**Ring-weapon walking robot for the 1 lb plastic class**

**Who and why**
- A college robotics club needs a radio-controlled combat robot for its next events.
- It walks on shuffling feet and fights with a toothed ring that spins round its body.
- Students build, repair and drive it. Two are built a year.

**Class rules**
- Class limit is 454 g. A walking machine may weigh 1.25 times that: 567 g, ready to fight.
- Chassis, armour and weapon are plastic. Metal is allowed in motors, bearings, shafts and fasteners.
- A bright, removable restraint holds the weapon outside the arena.
- Power is cut from outside with the cover on. A power lamp is visible.
- Loss of radio signal stops every motor.

**Performance**
- Weapon speed 3,000 rpm, and 2,500 rpm within 5 s of starting.
- The weapon's outer flank takes a 300 N blow from any side.
- Walks at 0.12 m/s or more, reverses and turns on the spot.
- Fights either way up. The weapon never touches the flat arena floor while walking.
- Swept width at most 300 mm, to pass the arena's hatch.

**Power and duty**
- 11.1 V lithium pack, to suit the club's chargers.
- Three-minute fights at a mean draw of 65 W.
- 20 minutes between fights to change the pack and any damaged weapon part.

**Cost**
- Parts and outside work: at most $500 a robot. Student labour is free.

**Shop and suppliers**
- The college has lathes, mills, welding and sheet-metal tools, a wood router, a laser cutter, resin printers, filament printers with 220 mm beds and an electronics bench.
- Job shops nearby offer casting, moulding, gear cutting, powder printing, waterjet cutting and circuit boards.

**Design reasoning**

**1. What the brief demands**

Mass rules everything. A plain nylon hoop of 100 mm outer and 77 mm inner radius, 35 mm high, weighs about 440 g solid, before any striking tooth is added. The budget is:

| Group | g |
|---|---|
| Ring and seal | 168 |
| Chassis, cover, motor blocks | 129 |
| Feet, soles, cams, second shafts | 51 |
| Gearmotors | 47 |
| Weapon motor and pinion | 51 |
| Bearings and axles | 43 |
| Battery | 40 |
| Electrics and screws | 36 |
| **Total** | **565** |

The load cases are a 300 N blow on the ring's flank, the weapon's own hits, and the ring's reaction torque, which only the feet can resist.

**2. Holding a ring that has no middle**

To fight either way up, the feet must stand out of both faces. A ring on a central hub would sweep its spokes through them. A thin-section bearing some 150 mm across would fit, but costs too much money and mass.

Three 627 ball bearings, 7 × 22 × 7 mm, therefore run in a groove inside the ring, at 90°, 180° and 270°. They locate it sideways and in height. The drive pinion takes the fourth side, at 0°.

A blow there pushes the ring into the pinion. With 0.3 mm backlash the teeth wedge after 0.3/(2 tan 20°) = 0.41 mm. Three pads on the chassis stop the ring after 0.25 to 0.32 mm.

**3. Driving it to 3,000 rpm**

- **Layout:** the motor is 23 mm high on a 5 mm floor. A pinion stacked above it would stand well over the 35 mm body. A cup-shaped pinion goes over the motor instead.
- **Ratio:** 154 teeth to 42, module 1, gives 3.67. An outrunner of 1,100 rpm/V gives 1,100 × 11.1/3.67 = 3,330 rpm unloaded.
- **Torque:** standing on the middle feet, the soles hold 0.8 × 5.56 N × 37 mm = 0.16 N m. The motor could give 0.36 N m at the ring, which would turn the body instead. The controller is limited to 6 A: (6 − 0.5) × 8.7 mN m × 3.67 × 0.92 = 0.16 N m.
- **Energy:** with an estimated radius of gyration of 98 mm, ½ × 0.168 × 0.098² × 314² = 80 J. Without drag, 2,500 rpm takes about 2.6 s.

**4. A ring that is mostly air**

The ring sweeps 260 mm, wider than the club's filament beds. Printing it in segments would put joints in the weapon. A job shop sinters it in PA12 in one piece, with no tooling to pay for.

The flank is 2.7 mm thick, the top and bottom skins 1 mm, and the wall behind the roller track 2.2 mm. Forty-eight 0.8 mm ribs carry a blow from flank to track. Behind each striking face 4 mm is solid. Three teeth balance each other; one would need a dead counterweight.

**5. Walking without wheels**

Each side has three feet on cams of 5 mm throw, 120° apart. Two feet at 180° would reach dead centre together and leave the second shaft undriven. With three, the others carry it past.

- One turn moves the robot 3 × 2 × 5 × sin 60° = 26 mm. At 320 rpm that is 0.14 m/s.
- Above √(9.81/0.005) = 44 rad/s, or 423 rpm, the feet would throw the robot off the floor. A 12 V, 450 rpm gearmotor turns at most 416 rpm on 11.1 V. A freshly charged pack gives 12.6 V and up to 472 rpm, so the drive throttle is capped at 88% in the transmitter. That leaves 415 rpm on a fresh pack and 366 rpm on 11.1 V, of which the walking load takes about 46.
- Lifting half the robot takes 2.8 N × 4.3 mm = 12 mN m, plus friction. With the throttle capped, the gearmotor gives about 160 mN m at stall on 11.1 V and 180 mN m on a fresh pack.
- Rubber soles stand in both long edges of each foot. Ground clearance is 6.5 to 9 mm.

The driven cams sit on the gearmotor's own D shaft. The second shaft runs in two plastic bushes. Separate cams are needed because a middle foot cannot pass over a one-piece camshaft.

**6. A light body that keeps the gears in mesh**

One solid 5 mm PETG plate, 150 mm across with its slots, would weigh 96 g. Floor and cover are printed with thin skins and 8% infill. Clear PETG should also show the power lamp.

The motor's register, axle seats and pads are milled in one set-up, so machining sets the 56 mm gear centres. Hollow aluminium axles drop through the bearings into blind seats, and the cover shuts them in.

**7. Electrics**

- The fight uses 65 W × 0.05 h = 3.3 Wh. A 450 mAh, 11.1 V pack holds 5.0 Wh.
- The pack lies opposite the weapon motor, in a bay walled off from the feet. Together they shift the balance forward by only (51 × 56 − 40 × 48)/567 = 1.7 mm.
- Current passes a 20 A fuse and a screw switch, turned by a hex key through the cover.
- A small board carries the lamp and sockets; lamp and fuse aren't in the model yet. The receiver has the failsafe and both drive bridges.
- Battery, switch and weapon supply leads are 20 AWG, the outrunner's phase leads 22 AWG and the rest 26 AWG, laid in from above. No cable crosses a moving joint.

**8. Making two a year**

- **Filament printed:** PETG chassis, cover, motor blocks and cams; PLA feet; an ABS pinion, because it encloses the warm motor. The PETG floor under that motor softens near 80 °C, so its temperature after a fight must be worked out. Bearing and gear bores are finished by cutting.
- **Sintered PA12:** ring and weapon lock. The ring's track and tooth tips are then milled about one axis.
- **Turned:** stainless second shafts, 7075 roller axles.
- **Laser cut:** rubber soles, ring seal, battery pad.
- **Ordered:** circuit board.
- **Bought:** motors, controllers, battery, switch, bearings, bushes, clips, connectors, inserts and screws.

**9. Assembly and pit work**

1. Melt in the inserts and press in the bushes.
2. Lock each gearmotor in its block. Stack greased cams and feet layer by layer, then fit the grip ring.
3. Lower each pod, push the second shaft through and clip it. Screw the block down only then, so the feet line it up. Glue in the soles.
4. Fit the outrunner with its controller, then the power board, switch and receiver.
5. Lower the balanced ring. Set each bearing inboard, slide it 4.3 mm out into the groove and drop in its axle.
6. Screw on the pinion, turn the power switch off, plug in the battery, close the cover with 14 screws and fit the lock. The switch stays off until the lock is in, since nothing else holds the ring.

The cover comes off for every charge, so its M2 screws run in brass inserts.

**10. Check against the brief**

| Target | Verdict |
|---|---|
| 567 g | To be tested: 565 g estimated; the 2 g margin is smaller than the error, so weigh the first build. The position sensors required below aren't included; chassis and cover must become lighter by as much as the sensors weigh |
| Plastic structure | Met; organisers' lists of permitted plastics differ, so confirm nylon before ordering |
| 3,000 rpm; 2,500 rpm in 5 s | To be tested; drag is unknown, and 3,000 × 3.67/1,100 = 10.0 V leaves 1.1 V for losses in pack, leads and windings. If they take more, the ratio or winding must change |
| 300 N blow | To be tested: about 45 MPa estimated in flank and track against 48 MPa for the nylon. The 1 mm skins would be holed. Before the ring is ordered, calculate the stress midway between ribs and thicken skins and, if need be, flank; the grams that this adds must be saved elsewhere |
| 0.12 m/s, reverse, turn | To be tested; 0.14 m/s calculated on 11.1 V with the throttle capped |
| Either way up, weapon off the floor | Missed at full weapon speed. To be tested with the ring at rest: the tips clear by about 2 mm when the pods are out of step and, inverted, the motor shaft by a little over 1 mm. At full speed a roll of 1 rad/s brings 0.5 N m of gyroscopic torque, against 5.56 N × 21 mm = 0.12 N m that keeps the body from pitching. Pods out of step tilt it by 5 mm in 68 mm within a sixth of a turn, 0.036 s at 0.12 m/s: 2 rad/s. Before release, position sensors and a drive controller that reads them must keep both camshafts in step, at the cost of walking in curves and of grams to be saved elsewhere. The model that follows lacks them, and a walk at full weapon speed must then show that the tips stay off the floor |
| 300 mm swept width | Met: 260 mm |
| 11.1 V, three minutes at 65 W | Met on capacity: 5.0 Wh against 3.3 Wh |
| Restraint | To be tested at full motor torque |
| Outside switch, visible lamp | Switch met; lamp to be tested, since its light must show through a printed, partly hollow cover |
| Signal loss | To be tested in the arena |
| 20-minute turnaround | To be tested; 14 cover screws come out and go back each time |
| $500 | Not costed; stock bearings as rollers, club printing and no tooling serve it, but parts and outside work must be priced before ordering |

Open points and trade-offs:

- A full-speed hit may put about 2 kN through one roller. A 627's static rating is only about 1.4 kN, so bearing, axle and seats must still be worked out for such a hit. Ring, bearings and pads are wearing pieces.
- On the inner feet the soles' lever is only 32 mm and they hold 0.14 N m, less than the current limit allows, so the body can creep round during spin-up. A limit of 5.3 A would stop that, but the ring may need 5.4 A at speed: the limit stays open until drag is known.
- Against a standing opponent the bite is only 0.14/(3 × 50) = 0.9 mm.
- A jammed foot at motor stall can crush the flat in a cam's bore. The drive needs a lower current limit or the cams a harder material; neither is chosen yet.
- Upside down, the sloped striking faces press an opponent down instead of lifting it.

design.py (build123d, millimetres) builds the pieces and their assembly, and ends with product, the parts list, where each made piece names the folder of its shop programs. Its other words: bodies: what moves as one, the first standing still; joins: how the copies of a body hold; joints: a tree, each at 0 in the pose drawn; loops: pins that close a linkage; couples: gears, screws, belts and cables; cables: drawn only; order: each copy with the way it comes from, and how far; show: about six seconds of the product at work; beside: lies by the product; yearly: how many are made in a year; spec: the ratings, loads, sizes and flows of such a product; drives: what moves each axis; tools: tool points with their payload; balances: it walks, flies, swims or balances. Part 1 of 2:

FILE: design.py
"""Ring spinner combat robot of the 1 lb plastic class, walking on two pods of shuffling feet."""
import math

from build123d import *


# Heights count from the chassis's underside; x points to the pinion.
HEIGHT = 35  # ring, and chassis over its cover
PLATE = 5  # floor and cover
MID = HEIGHT / 2  # camshafts and rollers
DECK = HEIGHT - PLATE  # underside of the cover
LEAD_IN = 0.4
LAYER = 0.2

# Ring drive
MODULE = 1
PRESSURE_ANGLE = 20
BACKLASH = 0.3
DEDENDUM = 1.45 * MODULE  # deep, so that the ring meets the bump pads before the teeth bottom
RING_TEETH = 154
PINION_TEETH = 42
RATIO = RING_TEETH / PINION_TEETH
PINION_X = MODULE * (RING_TEETH - PINION_TEETH) / 2
PINION_H = 22.5
PINION_WEB = 7
PINION_CUP_D = 34  # room for the motor's bell
PINION_PCD = 20
PINION_BORE = 4.05  # centres on the motor's shaft
PINION_LEAD_IN = 1.5  # on the teeth's lower ends
CHANNEL_W, CHANNEL_H, CHANNEL_R = 5, 2, 6  # under the web: they fling the motor's air outward

# Ring
RING_R = 100
TIP_R = 130
BLADES = 3
TIP_ANGLE = 6.3  # the first lower tip, from x
FLANK = [(-82, RING_R), (-66, 102), (-51, 106.5), (-36, 113.5), (-16, 123.8), (0, TIP_R), (6, 131.2)]  # spiral: degrees from the tip, radius
RAMP = 45  # striking face, from the floor
ROOT_R = 5
GROOVE_PLAY = 0.3  # across and in height
RING_WALL = 2.7
RING_SKIN = 1
GEAR_RIM = 1.2
TRACK_WALL = 2.2
BLADE_CORE = 4  # solid behind each striking face
RIBS, RIB_T, RIB_ANGLE = 48, 0.8, -3  # radial: they lead a blow from the flank to the track; degrees from a tip
RIB_WINDOW_D = 11
POWDER_D, POWDER_R = 7, 90  # one hole under each cell
SEAL_W, SEAL_T = 10, 0.2  # self-adhesive film over these holes

# Rollers: 627 ball bearings
BEARING_BORE, BEARING_D, BEARING_W = 7, 22, 7
BEARING_INNER_D = 11.8
ROLLER_R = 69
ROLLER_ANGLES = (90, 180, 270)
LAND_D, LAND_H = 11, 0.6  # touches the inner ring only
NIP = 0.04  # the cover's screws spring its lands onto the inner rings
ROLLER_SLIDE = 4.3  # so far inboard, a bearing passes the ring's teeth
AXLE_D, AXLE_L = 6.97, 30  # drops through the 627 bearing, whose inner ring stands still
AXLE_BORE, AXLE_BORE_L = 5, 26  # from below, for lightness
AXLE_SEAT_D = 7.1
AXLE_FLOAT = 0.6

# Chassis and cover
CHASSIS_R = 75
RIM_R = 65
RIM_SPAN = 15
RIM_ANGLES = (37.5, 67.5, 112.5, 157.5, -157.5, -112.5, -67.5, -37.5)
RIM_SCREW_R = 70
SLOT_L, SLOT_W, SLOT_R = 80, 16, 3
NOTCH_R, NOTCH_CORNER = 25, 3  # the cover's cut-out round the pinion
POST_L, POST_T = 16, 5
POST_HEAD = 6  # wall round the insert, flush with the slot
POCKET = 1  # locates each motor block
FIT = 0.2  # a side, in printed pockets
KEY_HOLE_D = 3.2  # for the switch's hex key
# No roller backs the ring on the pinion's side. There, crowned pads on the floor's rim and on the front rim blocks
# meet the tips of its teeth after 0.25 to 0.32, before the mesh wedges at 0.41
BUMP_GAP, BUMP_LEAD_IN = 0.25, 1
RING_TIP_R = MODULE * (RING_TEETH / 2 - 1)
BUMPS = [(0, 70, 0, PLATE), (RIM_ANGLES[0], 32, DECK - 8, DECK), (RIM_ANGLES[-1], 32, DECK - 8, DECK)]  # angle, crown's radius, from and to what height

# Weapon lock: a comb that drops into the ring's teeth and snaps into a hole in the cover; it comes off for the fight
LOCK_R, LOCK_ANGLE, LOCK_HOLE_D = 69, 52.5, 5
LOCK_L, LOCK_W, LOCK_T, LOCK_GRIP_T, LOCK_GRIP_H = 15, 12, 3, 2.4, 8
LOCK_TEETH, LOCK_TOOTH_L, LOCK_TIP, LOCK_PLAY = 3, 6, 0.6, 0.2
LOCK_BARB, LOCK_NOSE, LOCK_SLIT = 0.2, 2, 2
LOCK_SLIT_END = 2.8  # the peg's halves taper, so that they bend along their length
LOCK_NOSE_W = 2.4  # between two flats, since the halves give only toward the slit
LOCK_LIES = (138, 112)  # radius and angle on the floor, outside the blades' sweep

# Pods: the left one is described, the right one is the same turned half round
POD_Y = 34
SHAFT_X = 13  # driven shaft at +, second shaft at -
THROW = 5
LOBES = (270, 150, 30)  # inner, middle and outer foot: degrees from +x toward +z
CAM_D, CAM_T = 18.2, 4.4
CAM_GAP, CAM_HUB_D = 0.8, 7  # hubs part the layers, since the cams of the two shafts overlap as they pass
CAM_PITCH = CAM_T + CAM_GAP
CAM_STACK = len(LOBES) * CAM_PITCH - CAM_GAP
GREASE_GROOVE = 0.5  # round each cam, packed with PTFE grease: run dry, the feet would bind
CAM_PLAY = 0.05  # on the D shaft
FOOT_L, FOOT_H, FOOT_T, FOOT_R = 60, 36, 4.6, 2.5
FOOT_HOLE_D = 18.5
FOOT_LIP, FOOT_GROOVE = 1.2, 2
WINDOW_W, WINDOW_H, WINDOW_RAIL = 25, 7.5, 3
# Rubber in each foot's lower and upper groove: either way up it grips, and keeps the tips 2 off the floor
SOLE_L, SOLE_H, SOLE_T, SOLE_R = 50, 5.5, 2, 1
SOLE_DROP = FOOT_H / 2 - FOOT_GROOVE + SOLE_H  # from the cams' centres to the floor
SHAFT_D, SHAFT_FLAT = 4, 0.5
SHAFT_L = 38
SHAFT_FLAT_L = (SHAFT_L + CAM_STACK) / 2  # ends in a shoulder at the outer cam
JOURNAL_D, JOURNAL_L = 2.97, 11.5  # the second shaft's inner end: round, and thin enough to pass the cams' D bores
OUTER_BUSH, INNER_BUSH = (4.05, 5.5, 4, 9.5), (3.03, 4.5, 5, 7.5)  # bore as pressed in, outside, length, flange
BUSH_FLANGE_T, BUSH_SINK = 0.75, 0.4
E_CLIP_BORE, E_CLIP_D, E_CLIP_T = 2.3, 6, 0.6  # DIN 6799, behind the inner post
E_GROOVE_W = 0.7
E_GROOVE_AT = SHAFT_L / 2 - SLOT_W / 2 - POST_T - 0.3 - E_GROOVE_W  # from the shaft's inner end
GRIP_RING_D, GRIP_RING_T = 7, 0.8  # closes the stack on the gearmotor's shaft
STAND = THROW + SOLE_DROP - MID  # ground clearance with a foot straight down

# Gearmotors and their blocks
GEARBOX_D, GEARBOX_L = 16, 19
CAN_D, CAN_FLATS, CAN_L = 15.5, 12, 19
GEARMOTOR_SHAFT_L = 23
GEARMOTOR_BEARING_L = 6
GEARMOTOR_TAG_X, GEARMOTOR_TAG_L = 5.5, 2
GEARMOTOR_Y = POD_Y - SLOT_W / 2  # the gearbox's face
BLOCK_W, BLOCK_L, BLOCK_Y = 20, 22, 2
BLOCK_SCREW_X = 7.3
BLOCK_PLAY = 0.4  # all above the gearmotor, which the set screw presses down
SET_SCREW_Y = 9.5
INSERT_D, INSERT_L = 4, 4
# A saddle on the floor and a pad under the cover hold each gearbox's nose beside the feet
SADDLE_T, SADDLE_BACK, SADDLE_PLAY, NOSE_PAD_W = 4.6, 0.4, 0.1, 8

# Weapon motor: 2208 outrunner
BELL_D, MOTOR_BASE_D, STATOR_D, STACK = 28, 26, 22, 8
MOTOR_H = HEIGHT - PLATE - PINION_WEB
MOTOR_END = 4  # thickness of the base and of the bell's top
MOTOR_HOLES = [(8, 0), (-8, 0), (0, 9.5), (0, -9.5)]  # the 16 and 19 cross of 28 mm outrunners
MOTOR_SHAFT_D, MOTOR_SHAFT_L = 4, 12
MOTOR_RELIEF_D = 6
VENT_D, VENT_R, VENT_ANGLE = 5, 10.2, 45  # cooling air for the windings, through floor and motor base
WINDOW_D, BELL_WINDOW_R = 4, 8.5  # the motor's own openings
COLLAR_BORE, COLLAR_W, COLLAR_H = 26.05, 2.4, 3.6  # register for the motor's base, bored with the axle seats: it sets the mesh
COLLAR_NOTCH = 6.4  # for the phase leads
MOTOR_RIBS = [(49, 44), (61, 37)]  # x, and the y at which each runs into the front rim blocks
MOTOR_RIB_T, MOTOR_RIB_H = 1.6, 6.5

# Screws
TAPPING_D, TAPPING_HEAD_D, TAPPING_HEAD_H = 2.2, 4.2, 1.83
SHORT = 9.5
PILOT_D, PILOT_SPARE = 1.8, 0.6
TAPPING_HOLE_D, TAPPING_SINK_D = 2.6, 4.8
SINK = 2
M3, M3_HEAD_D, M3_HEAD_H = 3, 5.7, 1.65
MOTOR_SCREW_L, PINION_SCREW_L = 6, 10
M3_HOLE_D, M3_SINK_D = 3.3, 6.4
SET_SCREW_L = 4
M2, M2_HEAD_D, M2_HEAD_H, M2_HOLE_D = 2, 4, 1.6, 2.4
COVER_SCREW_L, BOARD_SCREW_L = 8, 5
COVER_HOLE_D = 2.6  # ISO 273 coarse: the roller axles place the cover
SMALL_INSERT_D, SMALL_INSERT_HOLE_L, SCREW_HOLE_L = 3, 5, 8.5  # the cover comes off for every charge, so its screws run in brass

# Battery in a bay that is walled from floor to cover
BATTERY_AT, BATTERY_W, BATTERY_L, BATTERY_H = (-48, -15), 16, 62, 21
BALANCE_Y, BALANCE_PLUG = 22, (12.3, 7.8, 4.1)  # JST XH, folded back onto the pack; from the pack's middle
BAY_W, BAY_L, BAY_SIDE_T, BAY_END_T = BATTERY_W + 0.6, BATTERY_L + 1, 1.2, 1.7
BAY_FRONT = BATTERY_AT[0] + BAY_W / 2 + BAY_SIDE_T
BAY_BACK = BATTERY_AT[0] - BAY_W / 2 - BAY_SIDE_T
GATE_W = 18  # lets the rear roller in; a tongue on the cover shuts it
LEAD_NOTCH_W, LEAD_NOTCH_H = 4, 11
PAD_W, PAD_L, PAD_T, PAD_R = 12, 24, 4, 2  # foam, squeezed by a quarter
PAD_LAND = 1  # under the cover, to stick it on
HEADROOM = 2  # recess in the cover, over the plugs

# Controllers: each stands on the floor between two guides, under a fork on the cover
ESC_AT, ESC_L, ESC_H, ESC_T = (26.3, -3.5), 27, 15, 2.5
RADIO_AT, RADIO_L, RADIO_H, RADIO_T = (-30.7, -4.4), 26, 12, 1
CONTROLLERS = [(ESC_AT, ESC_L, ESC_H, ESC_T), (RADIO_AT, RADIO_L, RADIO_H, RADIO_T)]
AERIAL_D, AERIAL_L, AERIAL_Z = 1.1, 14, 7.5
GUIDE_T, GUIDE_H, GUIDE_GRIP, GUIDE_PLAY = 1.6, 6, 1.3, 0.15
FORK_Y, FORK_T, FORK_GRIP = -2.5, 2.4, 2

# Screw switch: shut in between the cover and a pocket on a pedestal beside the bay
SWITCH_T, SWITCH_W = 6.35, 12.7
SWITCH_AT = (BAY_FRONT + GUIDE_PLAY + SWITCH_T / 2, -12.2)
SWITCH_Z = DECK - 0.1 - SWITCH_W
SWITCH_POCKET = 3
SWITCH_HOLES, SWITCH_HOLE_D = 7.6, 2.4
SWITCH_SCREW_D, SWITCH_SCREW_L, SWITCH_PITCH = 4, 5, 0.7
TAG_W, TAG_L, TAG_T, TAG_GAP, TAG_ROOT = 3.5, 6, 0.6, 5, 3.5

# Power board, sunk into the floor behind a guard; battery and both controllers plug into it
BOARD_AT, BOARD_Z, BOARD_T, BOARD_R = (-48.5, 22.3), 4.2, 1.6, 1
BOARD_OUTLINE = [(-7.3, -3.5), (13.5, -3.5), (13.5, 2.5), (7.3, 2.5), (7.3, 33.7), (3.5, 33.7), (-7.3, 23.7)]
BOARD_PLAY, BOARD_WELL_Z, BOARD_BOSS_D = 0.3, 2, 9
GUARD_RETURN = 6  # stiffens the guard
BOARD_HOLES = [(10.2, -0.5), (4, 29.3)]
BOARD_HOLE_D, SOLDER_HOLE_D = 2.2, 1.55
SWITCH_PADS = [(0.6, 12.9), (5.4, 12.9)]  # in and out
XT30_AT, MR30_AT, XH_AT = (1.5, 22.9), (0, 0), (0, 6.6)
# Amass XT30 and MR30: width, pitch, poles
XT30, MR30 = (10.2, 5, 2), (12, 3.5, 3)
AMASS_T, AMASS_H, AMASS_PIN_D, AMASS_HOLE_D = 5.2, 9, 2, 1.8
AMASS_DEPTH, AMASS_WALL, PLUG_H, CUP_H = 6, 0.6, 5, 3.5
# JST XH with three poles and PH with two: the socket's width, thickness and height
XH, PH = (9.9, 5.75, 7), (5.9, 4.8, 7.6)
XH_PITCH, XH_HOLE_D, XH_OFFSET, PH_PITCH = 2.5, 0.95, 0.5, 2
JST_WALL, JST_DEPTH, JST_GRIP, JST_KEY = 0.7, 5, 2.5, 1.5

UP = (Align.CENTER, Align.CENTER, Align.MIN)
DOWN = (Align.CENTER, Align.CENTER, Align.MAX)


def polar(r, angle):
    return r * math.cos(math.radians(angle)), r * math.sin(math.radians(angle))


def both_pods(points):
    """The left pod's places, and the right pod's."""
    return [(side * x, side * y) for side in (1, -1) for x, y in points]


def on_board(point):
    return BOARD_AT[0] + point[0], BOARD_AT[1] + point[1]


ROLLERS = [polar(ROLLER_R, a) for a in ROLLER_ANGLES]
RIM_SCREWS = [polar(RIM_SCREW_R, a) for a in RIM_ANGLES]
SLOTS = both_pods([(0, POD_Y)])
POSTS = both_pods([(-SHAFT_X, POD_Y + way * (SLOT_W + POST_T) / 2) for way in (-1, 1)])
POST_SCREWS = both_pods([(-SHAFT_X, POD_Y + way * (SLOT_W + POST_HEAD) / 2) for way in (-1, 1)])
SADDLES = both_pods([(SHAFT_X, GEARMOTOR_Y - SADDLE_BACK - SADDLE_T / 2)])
BLOCKS = both_pods([(SHAFT_X, BLOCK_Y)])
BLOCK_SCREWS = both_pods([(SHAFT_X + way * BLOCK_SCREW_X, BLOCK_Y) for way in (-1, 1)])
MOTOR_SCREWS = [(PINION_X + x, y) for x, y in MOTOR_HOLES]
PINION_SCREWS = [polar(PINION_PCD / 2, a) for a in range(0, 360, 90)]
COVER_SCREWS = RIM_SCREWS + POST_SCREWS + BLOCKS
BOARD_SCREWS = [on_board(p) for p in BOARD_HOLES]
# On the drive controller's back, mouths toward +y: one for each gearmotor
PH_SOCKETS = [Plane((-PH[1] / 2, RADIO_L / 2 - PH[2], k * RADIO_H / 4), (0, 0, -1), (0, 1, 0)).location for k in (1, 3)]
GROOVE_R = ROLLER_R + (BEARING_D + GROOVE_PLAY) / 2
GROOVE_H = BEARING_W + GROOVE_PLAY
SEAT_DEPTH = (AXLE_L + AXLE_FLOAT - BEARING_W) / 2
LOWER_LAND = MID - BEARING_W / 2
UPPER_LAND = MID + BEARING_W / 2 - NIP


def gear_outline(teeth, addendum, dedendum, thinning):
    """Involute spur teeth with a gap on +x; each flank is one arc through three points of the involute."""
    pitch = MODULE * teeth / 2
    base = pitch * math.cos(math.radians(PRESSURE_ANGLE))

    def involute(r):
        angle = math.acos(min(base / r, 1))
        return math.tan(angle) - angle

    radii = (pitch - dedendum, pitch, pitch + addendum)
    halves = [math.degrees((math.pi * MODULE / 2 - thinning) / (2 * pitch) + involute(pitch) - involute(r)) for r in radii]
    step, edges = 360 / teeth, []
    for k in range(teeth):
        middle = (k + 0.5) * step
        rise = [polar(r, middle - h) for r, h in zip(radii, halves)]
        fall = [polar(r, middle + h) for r, h in zip(radii, halves)][::-1]
        edges += [Edge.make_three_point_arc(*rise), Edge.make_line(rise[-1], fall[0]),
                  Edge.make_three_point_arc(*fall), Edge.make_line(fall[-1], polar(radii[0], middle + step - halves[0]))]
    return Face(Wire(edges))


def blade_outline(inset):
    """One blade from above, its tip on +x: the spiral flank, moved in by inset."""
    with BuildSketch(mode=Mode.PRIVATE) as blade:
        with BuildLine():
            flank = Spline([polar(r - inset, a) for a, r in FLANK])
            Polyline(flank @ 1, (0, 0), flank @ 0)
        make_face()
    return blade.sketch


def ramp_plane(behind=0):
    """The striking face of the blade on +x, or a plane so far behind it; the normal points ahead."""
    return Plane(origin=(0, 0, 0), x_dir=(1, 0, 0), z_dir=(0, *polar(1, 90 - RAMP))).offset(-behind)


def d_section(across, flat_toward):
    """Section of a 4 mm D shaft, or of the bore that takes it."""
    with BuildSketch(mode=Mode.PRIVATE) as section:
        Circle(across / 2)
        with Locations(Rot(0, 0, flat_toward) * Pos(across - SHAFT_FLAT, 0)):
            Rectangle(across, across, mode=Mode.SUBTRACT)
    return section.sketch


def make_ring():
    rim_r = MODULE * RING_TEETH / 2 + DEDENDUM + GEAR_RIM
    with BuildPart() as blade:
        extrude(blade_outline(0), amount=HEIGHT)
        split(bisect_by=ramp_plane(), keep=Keep.BOTTOM)
    with BuildPart() as blade_hollow:
        with BuildSketch(Plane.XY.offset(RING_SKIN)):
            add(blade_outline(RING_WALL))
        extrude(amount=HEIGHT - 2 * RING_SKIN)
        split(bisect_by=ramp_plane(BLADE_CORE), keep=Keep.BOTTOM)
    with BuildPart() as cells:  # the hollow
        with Locations((0, 0, MID)):
            Cylinder(RING_R - RING_WALL - 0.1, HEIGHT - 2 * RING_SKIN)
        with PolarLocations(0, BLADES):
            add(blade_hollow.part)
        with BuildSketch(Plane.XZ):  # gear rim and track, from mid-height
            hoop_r, hoop_h = GROOVE_R + TRACK_WALL, GROOVE_H / 2 + GEAR_RIM
            half = [(0, MID), (rim_r, MID), (rim_r, hoop_h + hoop_r - rim_r), (hoop_r, hoop_h - 1)]
            Polygon(*[(r, MID - h) for r, h in half], *[(r, MID + h) for r, h in half[::-1]], align=None)
        revolve(axis=Axis.Z, mode=Mode.SUBTRACT)
        with PolarLocations(RING_TIP_R, RIBS, RIB_ANGLE):
            Box(TIP_R - RING_TIP_R, RIB_T, HEIGHT, align=(Align.MIN, Align.CENTER, Align.MIN), mode=Mode.SUBTRACT)
        with PolarLocations(POWDER_R, RIBS, RIB_ANGLE):
            with Locations((0, 0, MID)):
                Cylinder(RIB_WINDOW_D / 2, 2 * RIB_T, rotation=(90, 0, 0))
        with PolarLocations(POWDER_R, RIBS, RIB_ANGLE + 180 / RIBS):
            Cylinder(POWDER_D / 2, 2 * RING_SKIN, align=UP)
    with BuildPart() as ring:
        Cylinder(RING_R, HEIGHT, align=UP, rotation=(0, 0, TIP_ANGLE + FLANK[0][0]))
        with PolarLocations(0, BLADES, TIP_ANGLE):
            add(blade.part)
        roots = [e for e in ring.edges().filter_by(GeomType.ELLIPSE) if abs(math.hypot((e @ 0.5).X, (e @ 0.5).Y) - RING_R) < 0.01]
        fillet(roots, ROOT_R)
        add(cells.part, rotation=(0, 0, TIP_ANGLE), mode=Mode.SUBTRACT)
        extrude(gear_outline(RING_TEETH, DEDENDUM, MODULE, -BACKLASH / 2), amount=HEIGHT, dir=(0, 0, 1), mode=Mode.SUBTRACT)
        with Locations((0, 0, MID)):
            Cylinder(GROOVE_R, GROOVE_H, mode=Mode.SUBTRACT)  # track of the three rollers
    return ring.part


def make_ring_seal():
    with BuildPart() as seal:
        with BuildSketch():
            Circle(POWDER_R + SEAL_W / 2)
            Circle(POWDER_R - SEAL_W / 2, mode=Mode.SUBTRACT)
        extrude(amount=SEAL_T)
    return seal.part


def make_weapon_lock():
    """The peg's axis is z and the plate lies on z = 0; +x points to the ring."""
    pitch_r, peg_r = MODULE * RING_TEETH / 2, (LOCK_HOLE_D - LOCK_PLAY) / 2
    barb_r, neck = LOCK_HOLE_D / 2 + LOCK_BARB, PLATE + LOCK_PLAY
    with BuildPart() as lock:
        with BuildSketch():
            with Locations((LOCK_L / 2 - LOCK_HOLE_D, 0)):
                RectangleRounded(LOCK_L, LOCK_W, 1)
        extrude(amount=LOCK_T)
        Box(LOCK_GRIP_T, LOCK_W, LOCK_T + LOCK_GRIP_H, align=UP)
        with Locations(Location((0, 0, LOCK_T + LOCK_GRIP_H / 2), (0, 90, 0))):
            Hole(LOCK_GRIP_H / 4)  # for a red streamer
        with BuildSketch(Plane.XZ):
            Polygon((0, 0), (0, -neck - LOCK_NOSE), (peg_r - LOCK_BARB, -neck - LOCK_NOSE), (barb_r, -neck - LOCK_NOSE / 2),
                    (peg_r, -neck), (peg_r, 0), align=None)
        revolve(axis=Axis.Z)
        with BuildSketch(Plane.XZ):
            slit = [(LOCK_SLIT_END / 2, -neck - LOCK_NOSE), (LOCK_SLIT / 2, 0)]
            Polygon(*slit, *[(-x, z) for x, z in slit[::-1]], align=None)
        extrude(amount=LOCK_W / 2, both=True, mode=Mode.SUBTRACT)
        with Locations([(0, way * (LOCK_NOSE_W + LOCK_W) / 2, -neck) for way in (-1, 1)]):
            Box(LOCK_W, LOCK_W, LOCK_NOSE, align=DOWN, mode=Mode.SUBTRACT)
        flank = [(pitch_r + out, (math.pi * MODULE - LOCK_PLAY) / 4 - out * math.tan(math.radians(PRESSURE_ANGLE)))
                 for out in (CHASSIS_R + LOCK_TIP - pitch_r, LOCK_TIP)]
        with BuildSketch():
            with Locations([Pos(-LOCK_R, 0) * Rot(0, 0, (k - LOCK_TEETH // 2) * 360 / RING_TEETH) for k in range(LOCK_TEETH)]):
                Polygon(*[(r, -h) for r, h in flank], *flank[::-1], align=None)
        extrude(amount=-LOCK_TOOTH_L)
    return lock.part


def make_pinion():
    with BuildPart() as pinion:
        extrude(gear_outline(PINION_TEETH, MODULE, DEDENDUM, BACKLASH / 2), amount=PINION_H, dir=(0, 0, 1))
        with BuildSketch(Plane.XZ):
            root_r = MODULE * (PINION_TEETH / 2 + 1) - PINION_LEAD_IN
            Polygon((root_r, 0), (root_r + 2 * PINION_LEAD_IN, 0), (root_r + 2 * PINION_LEAD_IN, 2 * PINION_LEAD_IN), align=None)
        revolve(axis=Axis.Z, mode=Mode.SUBTRACT)
        Cylinder(PINION_CUP_D / 2, PINION_H - PINION_WEB, align=UP, mode=Mode.SUBTRACT)
        Hole(PINION_BORE / 2)
        seat = pinion.edges().filter_by(GeomType.CIRCLE).filter_by_position(Axis.Z, PINION_H - PINION_WEB, PINION_H - PINION_WEB)
        chamfer(seat.sort_by(SortBy.RADIUS)[0], LEAD_IN)
        with Locations(PINION_SCREWS):
            Hole(M3_HOLE_D / 2)
        with BuildSketch(Plane.XY.offset(PINION_H - PINION_WEB)):
            with PolarLocations(CHANNEL_R, 4, VENT_ANGLE):
                Rectangle(PINION_CUP_D, CHANNEL_W, align=(Align.MIN, Align.CENTER))
            Circle(PINION_CUP_D / 2, mode=Mode.INTERSECT)
        extrude(amount=CHANNEL_H, mode=Mode.SUBTRACT)
    return pinion.part


def plate_outline():
    """Floor or cover from above, with the slots for the feet."""
    with BuildSketch(mode=Mode.PRIVATE) as plate:
        Circle(CHASSIS_R)
        with Locations(SLOTS):
            RectangleRounded(SLOT_L, SLOT_W, SLOT_R, mode=Mode.SUBTRACT)
    return plate.sketch


def roller_bosses():
    with BuildSketch(mode=Mode.PRIVATE) as bosses:
        with Locations(ROLLERS):
            Circle(BEARING_D / 2)
        Circle(CHASSIS_R, mode=Mode.INTERSECT)
    return bosses.sketch


def board_outline(margin):
    with BuildSketch(mode=Mode.PRIVATE) as outline:
        Polygon(*BOARD_OUTLINE, align=None)
        fillet(outline.vertices(), BOARD_R)
        if margin:
            offset(amount=margin)
    return outline.sketch


def bump_pad(crown_r, height):
    """What stands proud of the chassis's rim on +x, led in from above and below."""
    with BuildPart(mode=Mode.PRIVATE) as pad:
        with Locations((RING_TIP_R - BUMP_GAP - crown_r, 0)):
            Cylinder(crown_r, height, align=UP, rotation=(0, 0, 180))
        chamfer(pad.edges().filter_by(GeomType.CIRCLE), BUMP_LEAD_IN)
        Cylinder(CHASSIS_R, height, align=UP, rotation=(0, 0, 180), mode=Mode.SUBTRACT)
    return pad.part


def saddle():
    """Stands on z = 0, under a gearbox that lies along y."""
    with BuildPart(mode=Mode.PRIVATE) as rest:
        Box(BLOCK_W, SADDLE_T, MID - PLATE, align=UP)
        with Locations(Location((0, 0, MID - PLATE), (90, 0, 0))):
            Cylinder((GEARBOX_D + SADDLE_PLAY) / 2, SADDLE_T, mode=Mode.SUBTRACT)
        chamfer(rest.edges().filter_by(Axis.Y).group_by(Axis.Z)[-1].sort_by(Axis.X)[1:3], LEAD_IN)
    return rest.part


def guides(length, thickness):
    """Two slotted blocks on z = 0, round the ends of a board that stands along y."""
    width, span = thickness + 2 * GUIDE_PLAY, length + 2 * GUIDE_PLAY
    with BuildPart(mode=Mode.PRIVATE) as blocks:
        Box(width + 2 * GUIDE_T, span + 2 * GUIDE_T, GUIDE_H, align=UP)
        Box(width, span, GUIDE_H, align=UP, mode=Mode.SUBTRACT)
        chamfer(blocks.faces().sort_by(Axis.Z)[-1].inner_wires()[0].edges(), LEAD_IN)
        Box(width + 2 * GUIDE_T, length - 2 * GUIDE_GRIP, GUIDE_H, align=UP, mode=Mode.SUBTRACT)
    return blocks.part


def fork(height, thickness):
    """Hangs from z = 0 over the top edge of a board that stands on the floor."""
    width, reach = thickness + 2 * GUIDE_PLAY, DECK - PLATE - height + FORK_GRIP
    with BuildPart(mode=Mode.PRIVATE) as prongs:
        Box(width + 2 * GUIDE_T, FORK_T, reach, align=DOWN)
        with Locations((0, 0, -reach)):
            Box(width, FORK_T, FORK_GRIP + FIT, align=UP, mode=Mode.SUBTRACT)
        chamfer(prongs.edges().filter_by(Axis.Y).group_by(Axis.Z)[0].sort_by(Axis.X)[1:3], LEAD_IN)
    return prongs.part


def axle_seat():
    """The room of a blind seat for a roller axle, from its mouth on z = 0 down."""
    r = AXLE_SEAT_D / 2
    with BuildPart(mode=Mode.PRIVATE) as seat:
        Cylinder(r, SEAT_DEPTH, align=DOWN)
        Cone(r, r + LEAD_IN, LEAD_IN, align=DOWN)
    return seat.part


def sunk_hole(d, sink_d):
    """The room of a screw hole through the floor, counterbored from below. One layer bridges the counterbore beside the hole."""
    with BuildPart(mode=Mode.PRIVATE) as hole:
        Box(sink_d, d + FIT, SINK + LAYER, align=UP)
        Cylinder(sink_d / 2, PLATE, align=UP, mode=Mode.INTERSECT)
        Cylinder(sink_d / 2, SINK, align=UP)
        Cylinder(d / 2, PLATE, align=UP)
    return hole.part


def make_chassis():
    with BuildPart() as chassis:
        extrude(plate_outline(), amount=PLATE)
        with BuildSketch(Plane.XY.offset(PLATE)):  # rim blocks and posts carry the cover
            for a in RIM_ANGLES:
                Polygon((0, 0), polar(2 * CHASSIS_R, a - RIM_SPAN / 2), polar(2 * CHASSIS_R, a + RIM_SPAN / 2), align=None)
            Circle(CHASSIS_R, mode=Mode.INTERSECT)
            Circle(RIM_R, mode=Mode.SUBTRACT)
            with Locations(POSTS):
                Rectangle(POST_L, POST_T)
        extrude(amount=DECK - PLATE)
        with BuildPart(mode=Mode.PRIVATE) as head:
            Box(POST_HEAD, POST_HEAD, POST_HEAD, align=DOWN)
            chamfer(head.edges().group_by(Axis.Z)[0], POST_HEAD - POST_T)
        with Locations([(x, y, DECK) for x, y in POST_SCREWS]):
            add(head.part)
        with Locations([(x, y, DECK) for x, y in RIM_SCREWS + POST_SCREWS]):
            CounterBoreHole(M2_HOLE_D / 2, SMALL_INSERT_D / 2, SMALL_INSERT_HOLE_L, SCREW_HOLE_L)
        for angle, crown_r, low, high in BUMPS:
            with Locations(Location((0, 0, low), (0, 0, angle))):
                add(bump_pad(crown_r, high - low))

        # Rollers
        extrude(roller_bosses(), amount=LOWER_LAND - LAND_H)
        with Locations([(x, y, LOWER_LAND) for x, y in ROLLERS]):
            Cylinder(LAND_D / 2, LAND_H, align=DOWN)
            add(axle_seat(), mode=Mode.SUBTRACT)

        # Seats of the flanged bushes, sunk into the faces toward the feet
        for way, (_, outside, _, flange) in ((-1, INNER_BUSH), (1, OUTER_BUSH)):
            with Locations([pod * Pos(-SHAFT_X, POD_Y + way * SLOT_W / 2, MID) * Rot(way * 90, 0, 0) for pod in (Pos(), Rot(0, 0, 180))]):
                CounterBoreHole(outside / 2, flange / 2 + FIT, BUSH_SINK, POST_T + 1)

        # Gearmotors
        with Locations([(x, y, PLATE) for x, y in BLOCKS]):
            Box(BLOCK_W + 2 * FIT, BLOCK_L + 2 * FIT, POCKET, align=DOWN, mode=Mode.SUBTRACT)
        with Locations(BLOCK_SCREWS):
            add(sunk_hole(TAPPING_HOLE_D, TAPPING_SINK_D), mode=Mode.SUBTRACT)
        with Locations([(x, y, PLATE) for x, y in SADDLES]):
            add(saddle())

        # Weapon motor
        with BuildSketch(Plane.XY.offset(PLATE)):
            for x, reach in MOTOR_RIBS:
                with Locations((x, 0)):
                    Rectangle(MOTOR_RIB_T, 2 * reach)
            with Locations((PINION_X, 0)):
                Circle(COLLAR_BORE / 2 + COLLAR_W, mode=Mode.SUBTRACT)
        extrude(amount=MOTOR_RIB_H)
        with Locations((PINION_X, 0, PLATE)):
            Cylinder(COLLAR_BORE / 2 + COLLAR_W, COLLAR_H, align=UP)
            Cylinder(COLLAR_BORE / 2, COLLAR_H, align=UP, mode=Mode.SUBTRACT)
            with Locations((0, 0, COLLAR_H)):
                Cone(COLLAR_BORE / 2, COLLAR_BORE / 2 + LEAD_IN, LEAD_IN, align=DOWN, mode=Mode.SUBTRACT)
            Box(COLLAR_BORE / 2 + COLLAR_W + 1, COLLAR_NOTCH, COLLAR_H, align=(Align.MAX, Align.CENTER, Align.MIN), mode=Mode.SUBTRACT)
            Hole(MOTOR_RELIEF_D / 2, PLATE)
            with PolarLocations(VENT_R, 4, VENT_ANGLE):
                Hole(VENT_D / 2, PLATE)
        with Locations(MOTOR_SCREWS):
            add(sunk_hole(M3_HOLE_D, M3_SINK_D), mode=Mode.SUBTRACT)

        # Battery bay, and the guard between the left feet and the power board; the floor is shut behind both
        with Locations([(BAY_FRONT, y) for _, y in SLOTS]):
            Box(SLOT_R, SLOT_W, PLATE, align=(Align.MAX, Align.CENTER, Align.MIN))
        with BuildSketch(Plane.XY.offset(PLATE)):
            with Locations(BATTERY_AT):
                RectangleRounded(BAY_W + 2 * BAY_SIDE_T, BAY_L + 2 * BAY_END_T, BAY_END_T)
                Rectangle(BAY_W, BAY_L, mode=Mode.SUBTRACT)
            with Locations((BAY_FRONT - BAY_SIDE_T, POD_Y + SLOT_W / 2)):
                Rectangle(BAY_SIDE_T, SLOT_W, align=(Align.MIN, Align.MAX))
                Rectangle(GUARD_RETURN, BAY_SIDE_T, align=Align.MIN)
        extrude(amount=DECK - PLATE)
        with Locations((BAY_BACK + BAY_SIDE_T / 2, 0, DECK)):
            Box(BAY_SIDE_T, GATE_W, DECK - LOWER_LAND + LAND_H, align=DOWN, mode=Mode.SUBTRACT)
        with Locations((BAY_BACK + BAY_SIDE_T + LEAD_NOTCH_W / 2, BATTERY_AT[1] + (BAY_L + BAY_END_T) / 2, DECK)):
            Box(LEAD_NOTCH_W, BAY_END_T, LEAD_NOTCH_H, align=DOWN, mode=Mode.SUBTRACT)

        # Well of the power board, guides of the controllers and pedestal of the switch
        with BuildSketch(Plane.XY.offset(BOARD_WELL_Z)):
            with Locations(BOARD_AT):
                add(board_outline(BOARD_PLAY))
        extrude(amount=PLATE - BOARD_WELL_Z, mode=Mode.SUBTRACT)
        with Locations([(x, y, BOARD_Z) for x, y in BOARD_SCREWS]):
            Cylinder(BOARD_BOSS_D / 2, BOARD_Z - BOARD_WELL_Z, align=DOWN)
            Hole(SMALL_INSERT_D / 2, BOARD_Z)
        for (x, y), length, _, thickness in CONTROLLERS:
            with Locations((x + thickness / 2, y, PLATE)):
                add(guides(length, thickness))
        with Locations((RADIO_AT[0] + FIT, RADIO_AT[1] + RADIO_L / 2, PLATE)):  # room for the gearmotors' sockets
            Box(PH[1], PH[2], GUIDE_H, align=(Align.MAX, Align.CENTER, Align.MIN), mode=Mode.SUBTRACT)
        with Locations((BAY_FRONT, SWITCH_AT[1], PLATE)):
            Box(RADIO_AT[0] - GUIDE_PLAY - BAY_FRONT, SWITCH_W + 2 * (GUIDE_PLAY + GUIDE_T), SWITCH_Z + SWITCH_POCKET - PLATE,
                align=(Align.MIN, Align.CENTER, Align.MIN))
        with Locations((*SWITCH_AT, SWITCH_Z)):
            Box(SWITCH_T + 2 * GUIDE_PLAY, SWITCH_W + 2 * GUIDE_PLAY, SWITCH_POCKET, align=UP, mode=Mode.SUBTRACT)
    return chassis.part


def make_cover():
    with BuildPart() as cover:
        with BuildSketch(Plane.XY.offset(DECK)) as top:
            add(plate_outline())
            with Locations((PINION_X + NOTCH_R, 0)):
                SlotCenterToCenter(2 * NOTCH_R, 2 * NOTCH_R, mode=Mode.SUBTRACT)
            fillet(top.vertices().group_by(Axis.X)[-1], NOTCH_CORNER)
        extrude(amount=PLATE)
        with BuildSketch(Plane.XY.offset(DECK)):
            add(roller_bosses())
        extrude(amount=UPPER_LAND + LAND_H - DECK)
        with Locations([Location((x, y, UPPER_LAND), (180, 0, 0)) for x, y in ROLLERS]):
            Cylinder(LAND_D / 2, LAND_H, align=DOWN)
            add(axle_seat(), mode=Mode.SUBTRACT)
        with Locations([(x, y, HEIGHT) for x, y in COVER_SCREWS]):
            Hole(COVER_HOLE_D / 2, PLATE)

        # Key hole, seat of the weapon lock, pads over the gearboxes, forks, the bay's tongue and land, and room for the plugs
        with Locations((*SWITCH_AT, HEIGHT)):
            Hole(KEY_HOLE_D / 2, PLATE)
        with Locations((*polar(LOCK_R, LOCK_ANGLE), HEIGHT)):
            Hole(LOCK_HOLE_D / 2, PLATE)
        with Locations([(x, y, DECK) for x, y in SADDLES]):
            Box(NOSE_PAD_W, SADDLE_T, DECK - MID - GEARBOX_D / 2 - SADDLE_PLAY, align=DOWN)
        for (x, _), _, height, thickness in CONTROLLERS:
            with Locations((x + thickness / 2, FORK_Y, DECK)):
                add(fork(height, thickness))
        with Locations((BAY_BACK + BAY_SIDE_T, 0, DECK)):
            Box(BAY_SIDE_T, GATE_W - 2 * FIT, DECK - LOWER_LAND + LAND_H - FIT, align=(Align.MAX, Align.CENTER, Align.MAX))
            Box(3 * BAY_SIDE_T, GATE_W / 2, DECK - UPPER_LAND - LAND_H, align=(Align.MAX, Align.CENTER, Align.MAX))  # ties it to the boss
        with Locations((*BATTERY_AT, DECK)):
            Box(PAD_W, PAD_L, PAD_LAND, align=DOWN)
        with BuildSketch(Plane.XY.offset(DECK)):
            with Locations(BOARD_AT):
                add(board_outline(0))
            with Locations((BATTERY_AT[0], BATTERY_AT[1] + BALANCE_Y)):
                RectangleRounded(BALANCE_PLUG[0] + 2, BALANCE_PLUG[1] + 4, BOARD_R)
        extrude(amount=HEADROOM, mode=Mode.SUBTRACT)
    return cover.part


def make_motor_block():
    """The gearmotor's axis is y; the flats of its can take the torque."""
    foot_z, top_z = PLATE - POCKET - MID, DECK - MID
    shoulder_y = GEARMOTOR_Y - GEARBOX_L - BLOCK_Y
    with BuildPart() as block:
        with Locations((0, 0, foot_z)):
            Box(BLOCK_W, BLOCK_L, top_z - foot_z, align=UP)
        chamfer(block.edges().group_by(Axis.Z)[0], LEAD_IN)
        with BuildSketch(Plane.XZ):
            with Locations((0, BLOCK_PLAY / 2)):
                Circle((CAN_D + BLOCK_PLAY) / 2)
                Rectangle(BLOCK_W, CAN_FLATS + BLOCK_PLAY, mode=Mode.INTERSECT)
        extrude(amount=BLOCK_L, both=True, mode=Mode.SUBTRACT)
        with Locations(Location((0, shoulder_y, BLOCK_PLAY / 2), (-90, 0, 0))):
            Cylinder((GEARBOX_D + BLOCK_PLAY) / 2, BLOCK_L, align=UP, mode=Mode.SUBTRACT)
        chamfer(block.edges().filter_by(GeomType.CIRCLE).group_by(Axis.Y)[-1], LEAD_IN)
        with Locations((0, 0, top_z)):
            CounterBoreHole(M2_HOLE_D / 2, SMALL_INSERT_D / 2, SMALL_INSERT_HOLE_L, top_z)
        with Locations((0, SET_SCREW_Y - BLOCK_Y, top_z)):
            Hole(INSERT_D / 2, top_z)
        with Locations([Location((way * BLOCK_SCREW_X, 0, foot_z), (180, 0, 0)) for way in (-1, 1)]):
            Hole(PILOT_D / 2, SHORT + SINK - PLATE + POCKET + PILOT_SPARE)
    return block.part


def make_foot():
    with BuildPart() as foot:
        with BuildSketch():
            RectangleRounded(FOOT_L, FOOT_H, FOOT_R)
        extrude(amount=FOOT_T / 2, both=True)
        with BuildSketch():  # groove for the tread
            Rectangle(2 * FOOT_L, 2 * FOOT_H)
            RectangleRounded(FOOT_L - 2 * FOOT_GROOVE, FOOT_H - 2 * FOOT_GROOVE, FOOT_R, mode=Mode.SUBTRACT)
        extrude(amount=FOOT_T / 2 - FOOT_LIP, both=True, mode=Mode.SUBTRACT)
        with GridLocations(2 * SHAFT_X, 0, 2, 1):
            Hole(FOOT_HOLE_D / 2)
        chamfer([e for e in foot.edges().filter_by(GeomType.CIRCLE) if e.radius > FOOT_R + 1], LEAD_IN / 2)
        with BuildSketch():
            rail = FOOT_H / 2 - WINDOW_RAIL
            with PolarLocations(0, 2):
                Polygon((WINDOW_W / 2, rail), (-WINDOW_W / 2, rail), (0, rail - WINDOW_H), align=None)
        extrude(amount=FOOT_T, both=True, mode=Mode.SUBTRACT)
    return foot.part


def make_sole():
    with BuildPart() as sole:
        with BuildSketch():
            RectangleRounded(SOLE_L, SOLE_H, SOLE_R)
        extrude(amount=SOLE_T)
    return sole.part


def cam(flat_toward, hub):
    """A disc on a 4 mm D shaft, its lobe on +x and its hub below."""
    bore = SHAFT_D + CAM_PLAY
    with BuildPart() as disc:
        with Locations((THROW, 0)):
            Cylinder(CAM_D / 2, CAM_T)
        chamfer(disc.edges().filter_by(GeomType.CIRCLE), LEAD_IN)
        with BuildSketch(Plane.XZ):
            with Locations((THROW + CAM_D / 2, 0)):
                RegularPolygon(GREASE_GROOVE, 4)
        revolve(axis=Axis((THROW, 0, 0), (0, 0, 1)), mode=Mode.SUBTRACT)
        with Locations((0, 0, -CAM_T / 2)):
            Cylinder(CAM_HUB_D / 2, hub, align=DOWN)
        extrude(d_section(bore, flat_toward), amount=CAM_T, both=True, mode=Mode.SUBTRACT)
        chamfer(disc.edges().filter_by(lambda e: abs(e.center().Z) > 1 and math.hypot((e @ 0.5).X, (e @ 0.5).Y) < bore / 2 + 0.1), 0.3)
    return disc.part


def make_inner_cam():
    return cam(0, CAM_GAP)


def make_phased_cam():
    """Lobe 120 degrees from the flat: the middle cam, and turned over, the outer one. Their hubs meet."""
    return cam(LOBES[0] - LOBES[1], CAM_GAP / 2)


def make_second_shaft():
    with BuildPart() as shaft:
        Cylinder(JOURNAL_D / 2, JOURNAL_L, align=UP)
        with Locations((0, 0, JOURNAL_L)):
            Cylinder(SHAFT_D / 2, SHAFT_L - JOURNAL_L, align=UP)
        ends = shaft.edges().filter_by(GeomType.CIRCLE).sort_by(Axis.Z)
        chamfer([ends[0], ends[-1]], LEAD_IN)
        with Locations((0, SHAFT_D - SHAFT_FLAT, 0)):
            Box(SHAFT_D, SHAFT_D, SHAFT_FLAT_L, align=UP, mode=Mode.SUBTRACT)
        with BuildSketch(Plane.XY.offset(E_GROOVE_AT)):
            Circle(SHAFT_D)
            Circle(E_CLIP_BORE / 2, mode=Mode.SUBTRACT)
        extrude(amount=E_GROOVE_W, mode=Mode.SUBTRACT)
    return shaft.part


def make_roller_axle():
    with BuildPart() as axle:
        Cylinder(AXLE_D / 2, AXLE_L, align=UP)
        chamfer(axle.edges().filter_by(GeomType.CIRCLE), LEAD_IN)
        Cylinder(AXLE_BORE / 2, AXLE_BORE_L, align=UP, mode=Mode.SUBTRACT)
        with Locations((0, 0, AXLE_BORE_L)):  # the drill's point
            Cone(AXLE_BORE / 2, 0, AXLE_BORE / 2 / math.tan(math.radians(70)), align=UP, mode=Mode.SUBTRACT)
    return axle.part


def make_power_board():
    with BuildPart() as board:
        with BuildSketch():
            add(board_outline(0))
            with Locations(BOARD_HOLES):
                Circle(BOARD_HOLE_D / 2, mode=Mode.SUBTRACT)
            with Locations(SWITCH_PADS):
                Circle(SOLDER_HOLE_D / 2, mode=Mode.SUBTRACT)
            for place, pitch, poles, d in ((XT30_AT, *XT30[1:], AMASS_HOLE_D), (MR30_AT, *MR30[1:], AMASS_HOLE_D), (XH_AT, XH_PITCH, 3, XH_HOLE_D)):
                with Locations(place):
                    with GridLocations(pitch, 0, poles, 1):
                        Circle(d / 2, mode=Mode.SUBTRACT)
        extrude(amount=BOARD_T)
    return board.part


def make_battery_pad():
    with BuildPart() as pad:
        with BuildSketch():
            RectangleRounded(PAD_W, PAD_L, PAD_R)
        extrude(amount=PAD_T)
    return pad.part


# Bought parts

def make_bearing_inner():
    with BuildPart() as race:
        Cylinder(BEARING_INNER_D / 2, BEARING_W, align=UP)
        Hole(BEARING_BORE / 2)
    return race.part


def make_bearing_outer():
    with BuildPart() as race:
        Cylinder(BEARING_D / 2, BEARING_W, align=UP)
        chamfer(race.edges().filter_by(GeomType.CIRCLE), 0.3)
        Hole(BEARING_INNER_D / 2 + 0.05)
        with Locations(Pos(0, 0, BEARING_W), Rot(180, 0, 0)):
            Cylinder(BEARING_D / 2 - 1.6, 0.3, align=DOWN, mode=Mode.SUBTRACT)  # shields
    return race.part


def flanged_bush(bore, outside, length, flange):
    with BuildPart() as bush:
        Cylinder(outside / 2, length - BUSH_FLANGE_T, align=DOWN)
        chamfer(bush.edges().group_by(Axis.Z)[0], 0.3)
        Cylinder(flange / 2, BUSH_FLANGE_T, align=UP)
        Hole(bore / 2)
    return bush.part


def make_bush():
    return flanged_bush(*OUTER_BUSH)


def make_inner_bush():
    return flanged_bush(*INNER_BUSH)


def make_e_clip():
    with BuildPart() as clip:
        with BuildSketch():
            Circle(E_CLIP_D / 2)
            Circle(E_CLIP_BORE / 2, mode=Mode.SUBTRACT)
            Polygon((0, -0.85), (E_CLIP_D, -1.7), (E_CLIP_D, 1.7), (0, 0.85), align=None, mode=Mode.SUBTRACT)
        extrude(amount=E_CLIP_T)
    return clip.part


def make_grip_ring():
    """Open toward +y, between two lugs for the pliers."""
    with BuildPart() as ring:
        with BuildSketch():
            Circle(GRIP_RING_D / 2)
            with Locations((-1.5, 2.7), (1.5, 2.7)):
                Circle(1.1)
                Circle(0.5, mode=Mode.SUBTRACT)
            Circle(SHAFT_D / 2, mode=Mode.SUBTRACT)
            Rectangle(1, GRIP_RING_D, align=(Align.CENTER, Align.MIN), mode=Mode.SUBTRACT)
        extrude(amount=GRIP_RING_T)
    return ring.part


def make_gearmotor():
    back = -GEARBOX_L - CAN_L
    with BuildPart() as motor:
        Cylinder(GEARBOX_D / 2, GEARBOX_L, align=DOWN)
        with BuildSketch(Plane.XY.offset(-GEARBOX_L)):
            Circle(CAN_D / 2)
            Rectangle(CAN_D, CAN_FLATS, mode=Mode.INTERSECT)
        extrude(amount=-CAN_L)
        chamfer(motor.edges().group_by(Axis.Z)[0], 0.5)
        with BuildSketch(Plane.XY.offset(1 - GEARBOX_L)):  # seam of the gearbox's back plate
            Circle(GEARBOX_D)
            Circle(GEARBOX_D / 2 - 0.3, mode=Mode.SUBTRACT)
        extrude(amount=0.3, mode=Mode.SUBTRACT)
        with BuildSketch(Plane.XY.offset(back + 2)):  # seam of the brush cap
            Circle(CAN_D)
            with BuildSketch(mode=Mode.SUBTRACT):
                Circle(CAN_D / 2 - 0.3)
                Rectangle(CAN_D, CAN_FLATS - 0.6, mode=Mode.INTERSECT)
        extrude(amount=0.3, mode=Mode.SUBTRACT)
        with Locations([(way * GEARBOX_D / 2, 0, 1 - GEARBOX_L) for way in (-1, 1)]):  # where the shell is staked to it
            Box(0.8, 2.5, 1.6, align=UP, mode=Mode.SUBTRACT)
        with Locations((0, 0, back)):
            with GridLocations(0, CAN_FLATS, 1, 2):  # notches that clock the brush cap
                Cylinder(0.8, 1, align=UP, mode=Mode.SUBTRACT)
            Cylinder(2.5, 1.2, align=DOWN)
            with GridLocations(2 * GEARMOTOR_TAG_X, 0, 2, 1):
                Box(0.5, 2, GEARMOTOR_TAG_L, align=DOWN)
        Cylinder(SHAFT_D / 2 + 0.025, GEARMOTOR_BEARING_L, align=DOWN, mode=Mode.SUBTRACT)
    return motor.part


def make_gearmotor_shaft():
    with BuildPart() as shaft:
        with Locations((0, 0, -GEARMOTOR_BEARING_L)):
            Cylinder(SHAFT_D / 2, GEARMOTOR_BEARING_L + GEARMOTOR_SHAFT_L, align=UP)
        chamfer(shaft.edges().group_by(Axis.Z)[-1], 0.3)
        with Locations((0, SHAFT_D - SHAFT_FLAT, (SLOT_W - CAM_STACK) / 2)):
            Box(SHAFT_D, SHAFT_D, GEARMOTOR_SHAFT_L, align=UP, mode=Mode.SUBTRACT)
    return shaft.part


def make_motor_base():
    with BuildPart() as base:
        Cylinder(MOTOR_BASE_D / 2, MOTOR_END, align=UP)
        Cylinder(STATOR_D / 5, MOTOR_H - MOTOR_END - 0.1, align=UP)  # bearing tube
        with Locations(MOTOR_HOLES):
            Hole(M3 / 2)
        with PolarLocations(VENT_R, 4, VENT_ANGLE):
            Hole(WINDOW_D / 2)
        Hole(MOTOR_SHAFT_D / 2 + 0.025)
    return base.part


def make_motor_stator():
    with BuildPart() as stator:
        Cylinder(STATOR_D / 2, STACK)
        Cylinder(STATOR_D / 2 - 1, STACK + 5)  # the coils stand out above and below
        Hole(STATOR_D / 5)
        with PolarLocations(STATOR_D * 0.42, 12):
            Box(STATOR_D * 0.3, 0.9, MOTOR_H, mode=Mode.SUBTRACT)
    return stator.part


def make_motor_bell():
    with BuildPart() as bell:
        with Locations((0, 0, MOTOR_H)):
            Cylinder(BELL_D / 2, MOTOR_H - MOTOR_END - 0.5, align=DOWN)
            chamfer(bell.edges().group_by(Axis.Z)[-1], 0.6)
        Cylinder(STATOR_D / 2 + 0.25, MOTOR_H - MOTOR_END, align=UP, mode=Mode.SUBTRACT)
        with Locations([(x, y, MOTOR_H) for x, y in PINION_SCREWS]):
            Hole(M3 / 2, MOTOR_END)
        with Locations([(*polar(BELL_WINDOW_R, VENT_ANGLE + a), MOTOR_H) for a in range(0, 360, 90)]):
            Hole(WINDOW_D / 2, MOTOR_END)
        with Locations((0, 0, 0.5)):
            Cylinder(MOTOR_SHAFT_D / 2, MOTOR_H + MOTOR_SHAFT_L - 0.5, align=UP)
        chamfer(bell.edges().group_by(Axis.Z)[-1], LEAD_IN)
    return bell.part

def make_switch():
    with BuildPart() as switch:
        Box(SWITCH_T, SWITCH_W, SWITCH_W, align=UP)
        with BuildSketch(Plane.YZ):  # seam between the halves
            with Locations((0, SWITCH_W / 2)):
                Rectangle(SWITCH_W, SWITCH_W)
                Rectangle(SWITCH_W - 0.4, SWITCH_W - 0.4, mode=Mode.SUBTRACT)
        extrude(amount=0.1, both=True, mode=Mode.SUBTRACT)
        with Locations([Location((0, way * SWITCH_HOLES / 2, SWITCH_W / 2), (0, 90, 0)) for way in (-1, 1)]):
            Hole(SWITCH_HOLE_D / 2)
        with Locations((0, 0, SWITCH_W)):
            Hole(SWITCH_SCREW_D / 2, SWITCH_SCREW_L + SWITCH_PITCH)
        with Locations([(0, SWITCH_W / 2, (SWITCH_W + way * TAG_GAP) / 2) for way in (-1, 1)]):
            add(make_switch_tag(), mode=Mode.SUBTRACT)
            with Locations((0, TAG_ROOT / 2 - SWITCH_W, 0)):  # the terminals' slots are open at the other end too
                Box(TAG_W, TAG_ROOT, TAG_T, mode=Mode.SUBTRACT)
    return switch.part


def make_switch_screw():
    with BuildPart() as screw:
        Cylinder(SWITCH_SCREW_D / 2, SWITCH_SCREW_L, align=DOWN)
        with BuildSketch():
            RegularPolygon(1.2, 6, major_radius=False)
        extrude(amount=-2, mode=Mode.SUBTRACT)
    return screw.part


def make_switch_tag():
    with BuildPart(mode=Mode.PRIVATE) as tag:
        with Locations((0, (TAG_L - TAG_ROOT) / 2, 0)):
            Box(TAG_W, TAG_L + TAG_ROOT, TAG_T)
        with Locations((0, -TAG_ROOT / 2, 0)):  # caught between the halves
            Box(TAG_W + 1.5, 1, TAG_T)
    return tag.part


def make_weapon_controller():
    """Stands on its long edge, its back on x = 0."""
    with BuildPart() as esc:
        Box(ESC_T, ESC_L, ESC_H, align=(Align.MIN, Align.CENTER, Align.MIN))
        with BuildSketch(Plane.YZ.offset(ESC_T)):
            with Locations((0, ESC_H / 2)):
                with GridLocations(2.6, 4, 6, 3):
                    Rectangle(1.6, 2.6)
            with Locations((3.3 - ESC_L / 2, 2.6)):
                Circle(1.8)
            with Locations((3.3 - ESC_L / 2, ESC_H / 2)):
                Rectangle(1.8, 2)
        extrude(amount=0.6)
    return esc.part


def make_drive_controller():
    """Stands on its long edge, its back on x = 0: radio chip, processor and two bridges."""
    with BuildPart() as radio:
        Box(RADIO_T, RADIO_L, RADIO_H, align=(Align.MIN, Align.CENTER, Align.MIN))
        with BuildSketch(Plane.YZ.offset(RADIO_T)):
            with Locations((8, 4)):
                Rectangle(5, 5)
            with Locations((1.5, 6.5)):
                Rectangle(3, 4)
            with Locations((-5, 3.5), (-5, 8.5)):
                Rectangle(4, 3)
            with Locations((5.5, 9.5)):
                with GridLocations(1.6, 0, 3, 1):
                    Rectangle(0.9, 1.6)
        extrude(amount=0.9)
        with Locations(PH_SOCKETS):
            add(jst_socket(PH))
    return radio.part


def make_aerial():
    """Coaxial plug with its whip along +y."""
    with BuildPart() as aerial:
        with Locations(Rot(0, 90, 0)):
            Cylinder(1.3, 2, align=UP)
        with Locations(Location((1.2, 0, 0), (-90, 0, 0))):
            Cylinder(0.75, 4, align=UP)
            Cylinder(AERIAL_D / 2, AERIAL_L + 1, align=UP)
    return aerial.part


def make_battery():
    with BuildPart() as pack:
        Box(BATTERY_W, BATTERY_L, BATTERY_H, align=UP)
        fillet(pack.edges(), 1.5)
        with Locations((0, BALANCE_Y, BATTERY_H)):  # balance plug and its four leads
            Box(*BALANCE_PLUG, align=UP)
            Box(4.4, BATTERY_L / 2 - BALANCE_Y - 1.5, 1.1, align=(Align.CENTER, Align.MIN, Align.MIN))
    return pack.part


def amass_outline(width, inset):
    """Section of an XT30 or MR30, keyed by its round end at the minus pole."""
    with BuildSketch(mode=Mode.PRIVATE) as outline:
        Rectangle(width - 2 * inset, AMASS_T - 2 * inset)
        fillet(outline.vertices().group_by(Axis.X)[0], AMASS_T / 2 - inset - 0.3)
    return outline.sketch


def amass_socket(width, pitch, poles):
    with BuildPart() as socket:
        extrude(amass_outline(width, 0), amount=AMASS_H)
        with BuildSketch(Plane.XY.offset(AMASS_H)):
            add(amass_outline(width, AMASS_WALL))
            with GridLocations(pitch, 0, poles, 1):
                Circle(AMASS_PIN_D / 2, mode=Mode.SUBTRACT)
        extrude(amount=-AMASS_DEPTH, mode=Mode.SUBTRACT)
    return socket.part


def amass_plug(width, pitch, poles):
    with BuildPart() as plug:
        extrude(amass_outline(width, 0), amount=PLUG_H)
        with BuildSketch():
            add(amass_outline(width, AMASS_WALL))
            with GridLocations(pitch, 0, poles, 1):
                Circle(AMASS_PIN_D / 2, mode=Mode.SUBTRACT)
        extrude(amount=0.2 - AMASS_DEPTH)
        with Locations((0, 0, PLUG_H)):
            with GridLocations(pitch, 0, poles, 1):
                Cylinder(1.4, CUP_H, align=UP)
    return plug.part


def jst_plug(size, tight=0.04):
    """As it sits in a socket whose foot is z = 0; a rib on +y keys it."""
    width, thickness, height = size
    with BuildPart(mode=Mode.PRIVATE) as plug:
        with Locations((0, 0, height - JST_DEPTH)):
            Box(width - 2 * JST_WALL + tight, thickness - 2 * JST_WALL, JST_DEPTH + JST_GRIP, align=UP)
            Box(JST_KEY, thickness / 2, JST_DEPTH, align=(Align.CENTER, Align.MIN, Align.MIN))
    return plug.part


def jst_socket(size):
    with BuildPart(mode=Mode.PRIVATE) as socket:
        Box(*size, align=UP)
        add(jst_plug(size, 0), mode=Mode.SUBTRACT)
    return socket.part


def make_battery_socket():
    return amass_socket(*XT30)


def make_battery_plug():
    return amass_plug(*XT30)


def make_weapon_socket():
    return amass_socket(*MR30)


def make_weapon_plug():
    return amass_plug(*MR30)


def make_drive_socket():
    return jst_socket(XH)


def make_drive_plug():
    return jst_plug(XH)


def make_gearmotor_plug():
    return jst_plug(PH)


def pan_screw(d, length, head_d, head_h, point):
    with BuildPart() as screw:
        Cylinder(head_d / 2, head_h, align=UP)
        fillet(screw.edges().group_by(Axis.Z)[-1], 0.8)
        Cylinder(d / 2, length, align=DOWN)
        chamfer(screw.edges().group_by(Axis.Z)[0], *point, reference=screw.faces().filter_by(GeomType.CYLINDER).sort_by(Axis.Z)[0])
        with Locations([Location((0, 0, head_h), (0, 0, a)) for a in (0, 90)]):
            Box(2.2, 0.5, 0.9, align=DOWN, mode=Mode.SUBTRACT)
    return screw.part


def make_short_screw():
    return pan_screw(TAPPING_D, SHORT, TAPPING_HEAD_D, TAPPING_HEAD_H, (1.7, 0.9))


def make_cover_screw():
    return pan_screw(M2, COVER_SCREW_L, M2_HEAD_D, M2_HEAD_H, (0.25, 0.25))


def make_board_screw():
    return pan_screw(M2, BOARD_SCREW_L, M2_HEAD_D, M2_HEAD_H, (0.25, 0.25))


def button_screw(length):
    with BuildPart() as screw:
        with BuildSketch(Plane.XZ):
            with BuildLine():
                Polyline((1.3, M3_HEAD_H), (0, M3_HEAD_H), (0, -length), (M3 / 2 - 0.35, -length), (M3 / 2, 0.35 - length), (M3 / 2, 0), (M3_HEAD_D / 2, 0), (M3_HEAD_D / 2, 0.3))
                RadiusArc((M3_HEAD_D / 2, 0.3), (1.3, M3_HEAD_H), -3)
            make_face()
        revolve(axis=Axis.Z)
        with BuildSketch(Plane.XY.offset(M3_HEAD_H)):
            RegularPolygon(1, 6, major_radius=False)
        extrude(amount=-1, mode=Mode.SUBTRACT)
    return screw.part


def make_motor_screw():
    return button_screw(MOTOR_SCREW_L)


def make_pinion_screw():
    return button_screw(PINION_SCREW_L)


def make_set_screw():
    with BuildPart() as screw:
        Cylinder(M3 / 2, SET_SCREW_L, align=DOWN)
        chamfer(screw.edges().group_by(Axis.Z)[0], 0.35)
        with BuildSketch():
            RegularPolygon(0.75, 6, major_radius=False)
        extrude(amount=-1.5, mode=Mode.SUBTRACT)
    return screw.part


def heat_set_insert(thread, outside):
    with BuildPart() as insert:
        Cylinder(outside / 2, INSERT_L, align=DOWN)
        Hole(thread / 2)
    return insert.part


def make_insert():
    return heat_set_insert(M3, INSERT_D)


def make_small_insert():
    return heat_set_insert(M2, SMALL_INSERT_D)


# Places
BASE = Pos(0, 0, STAND)
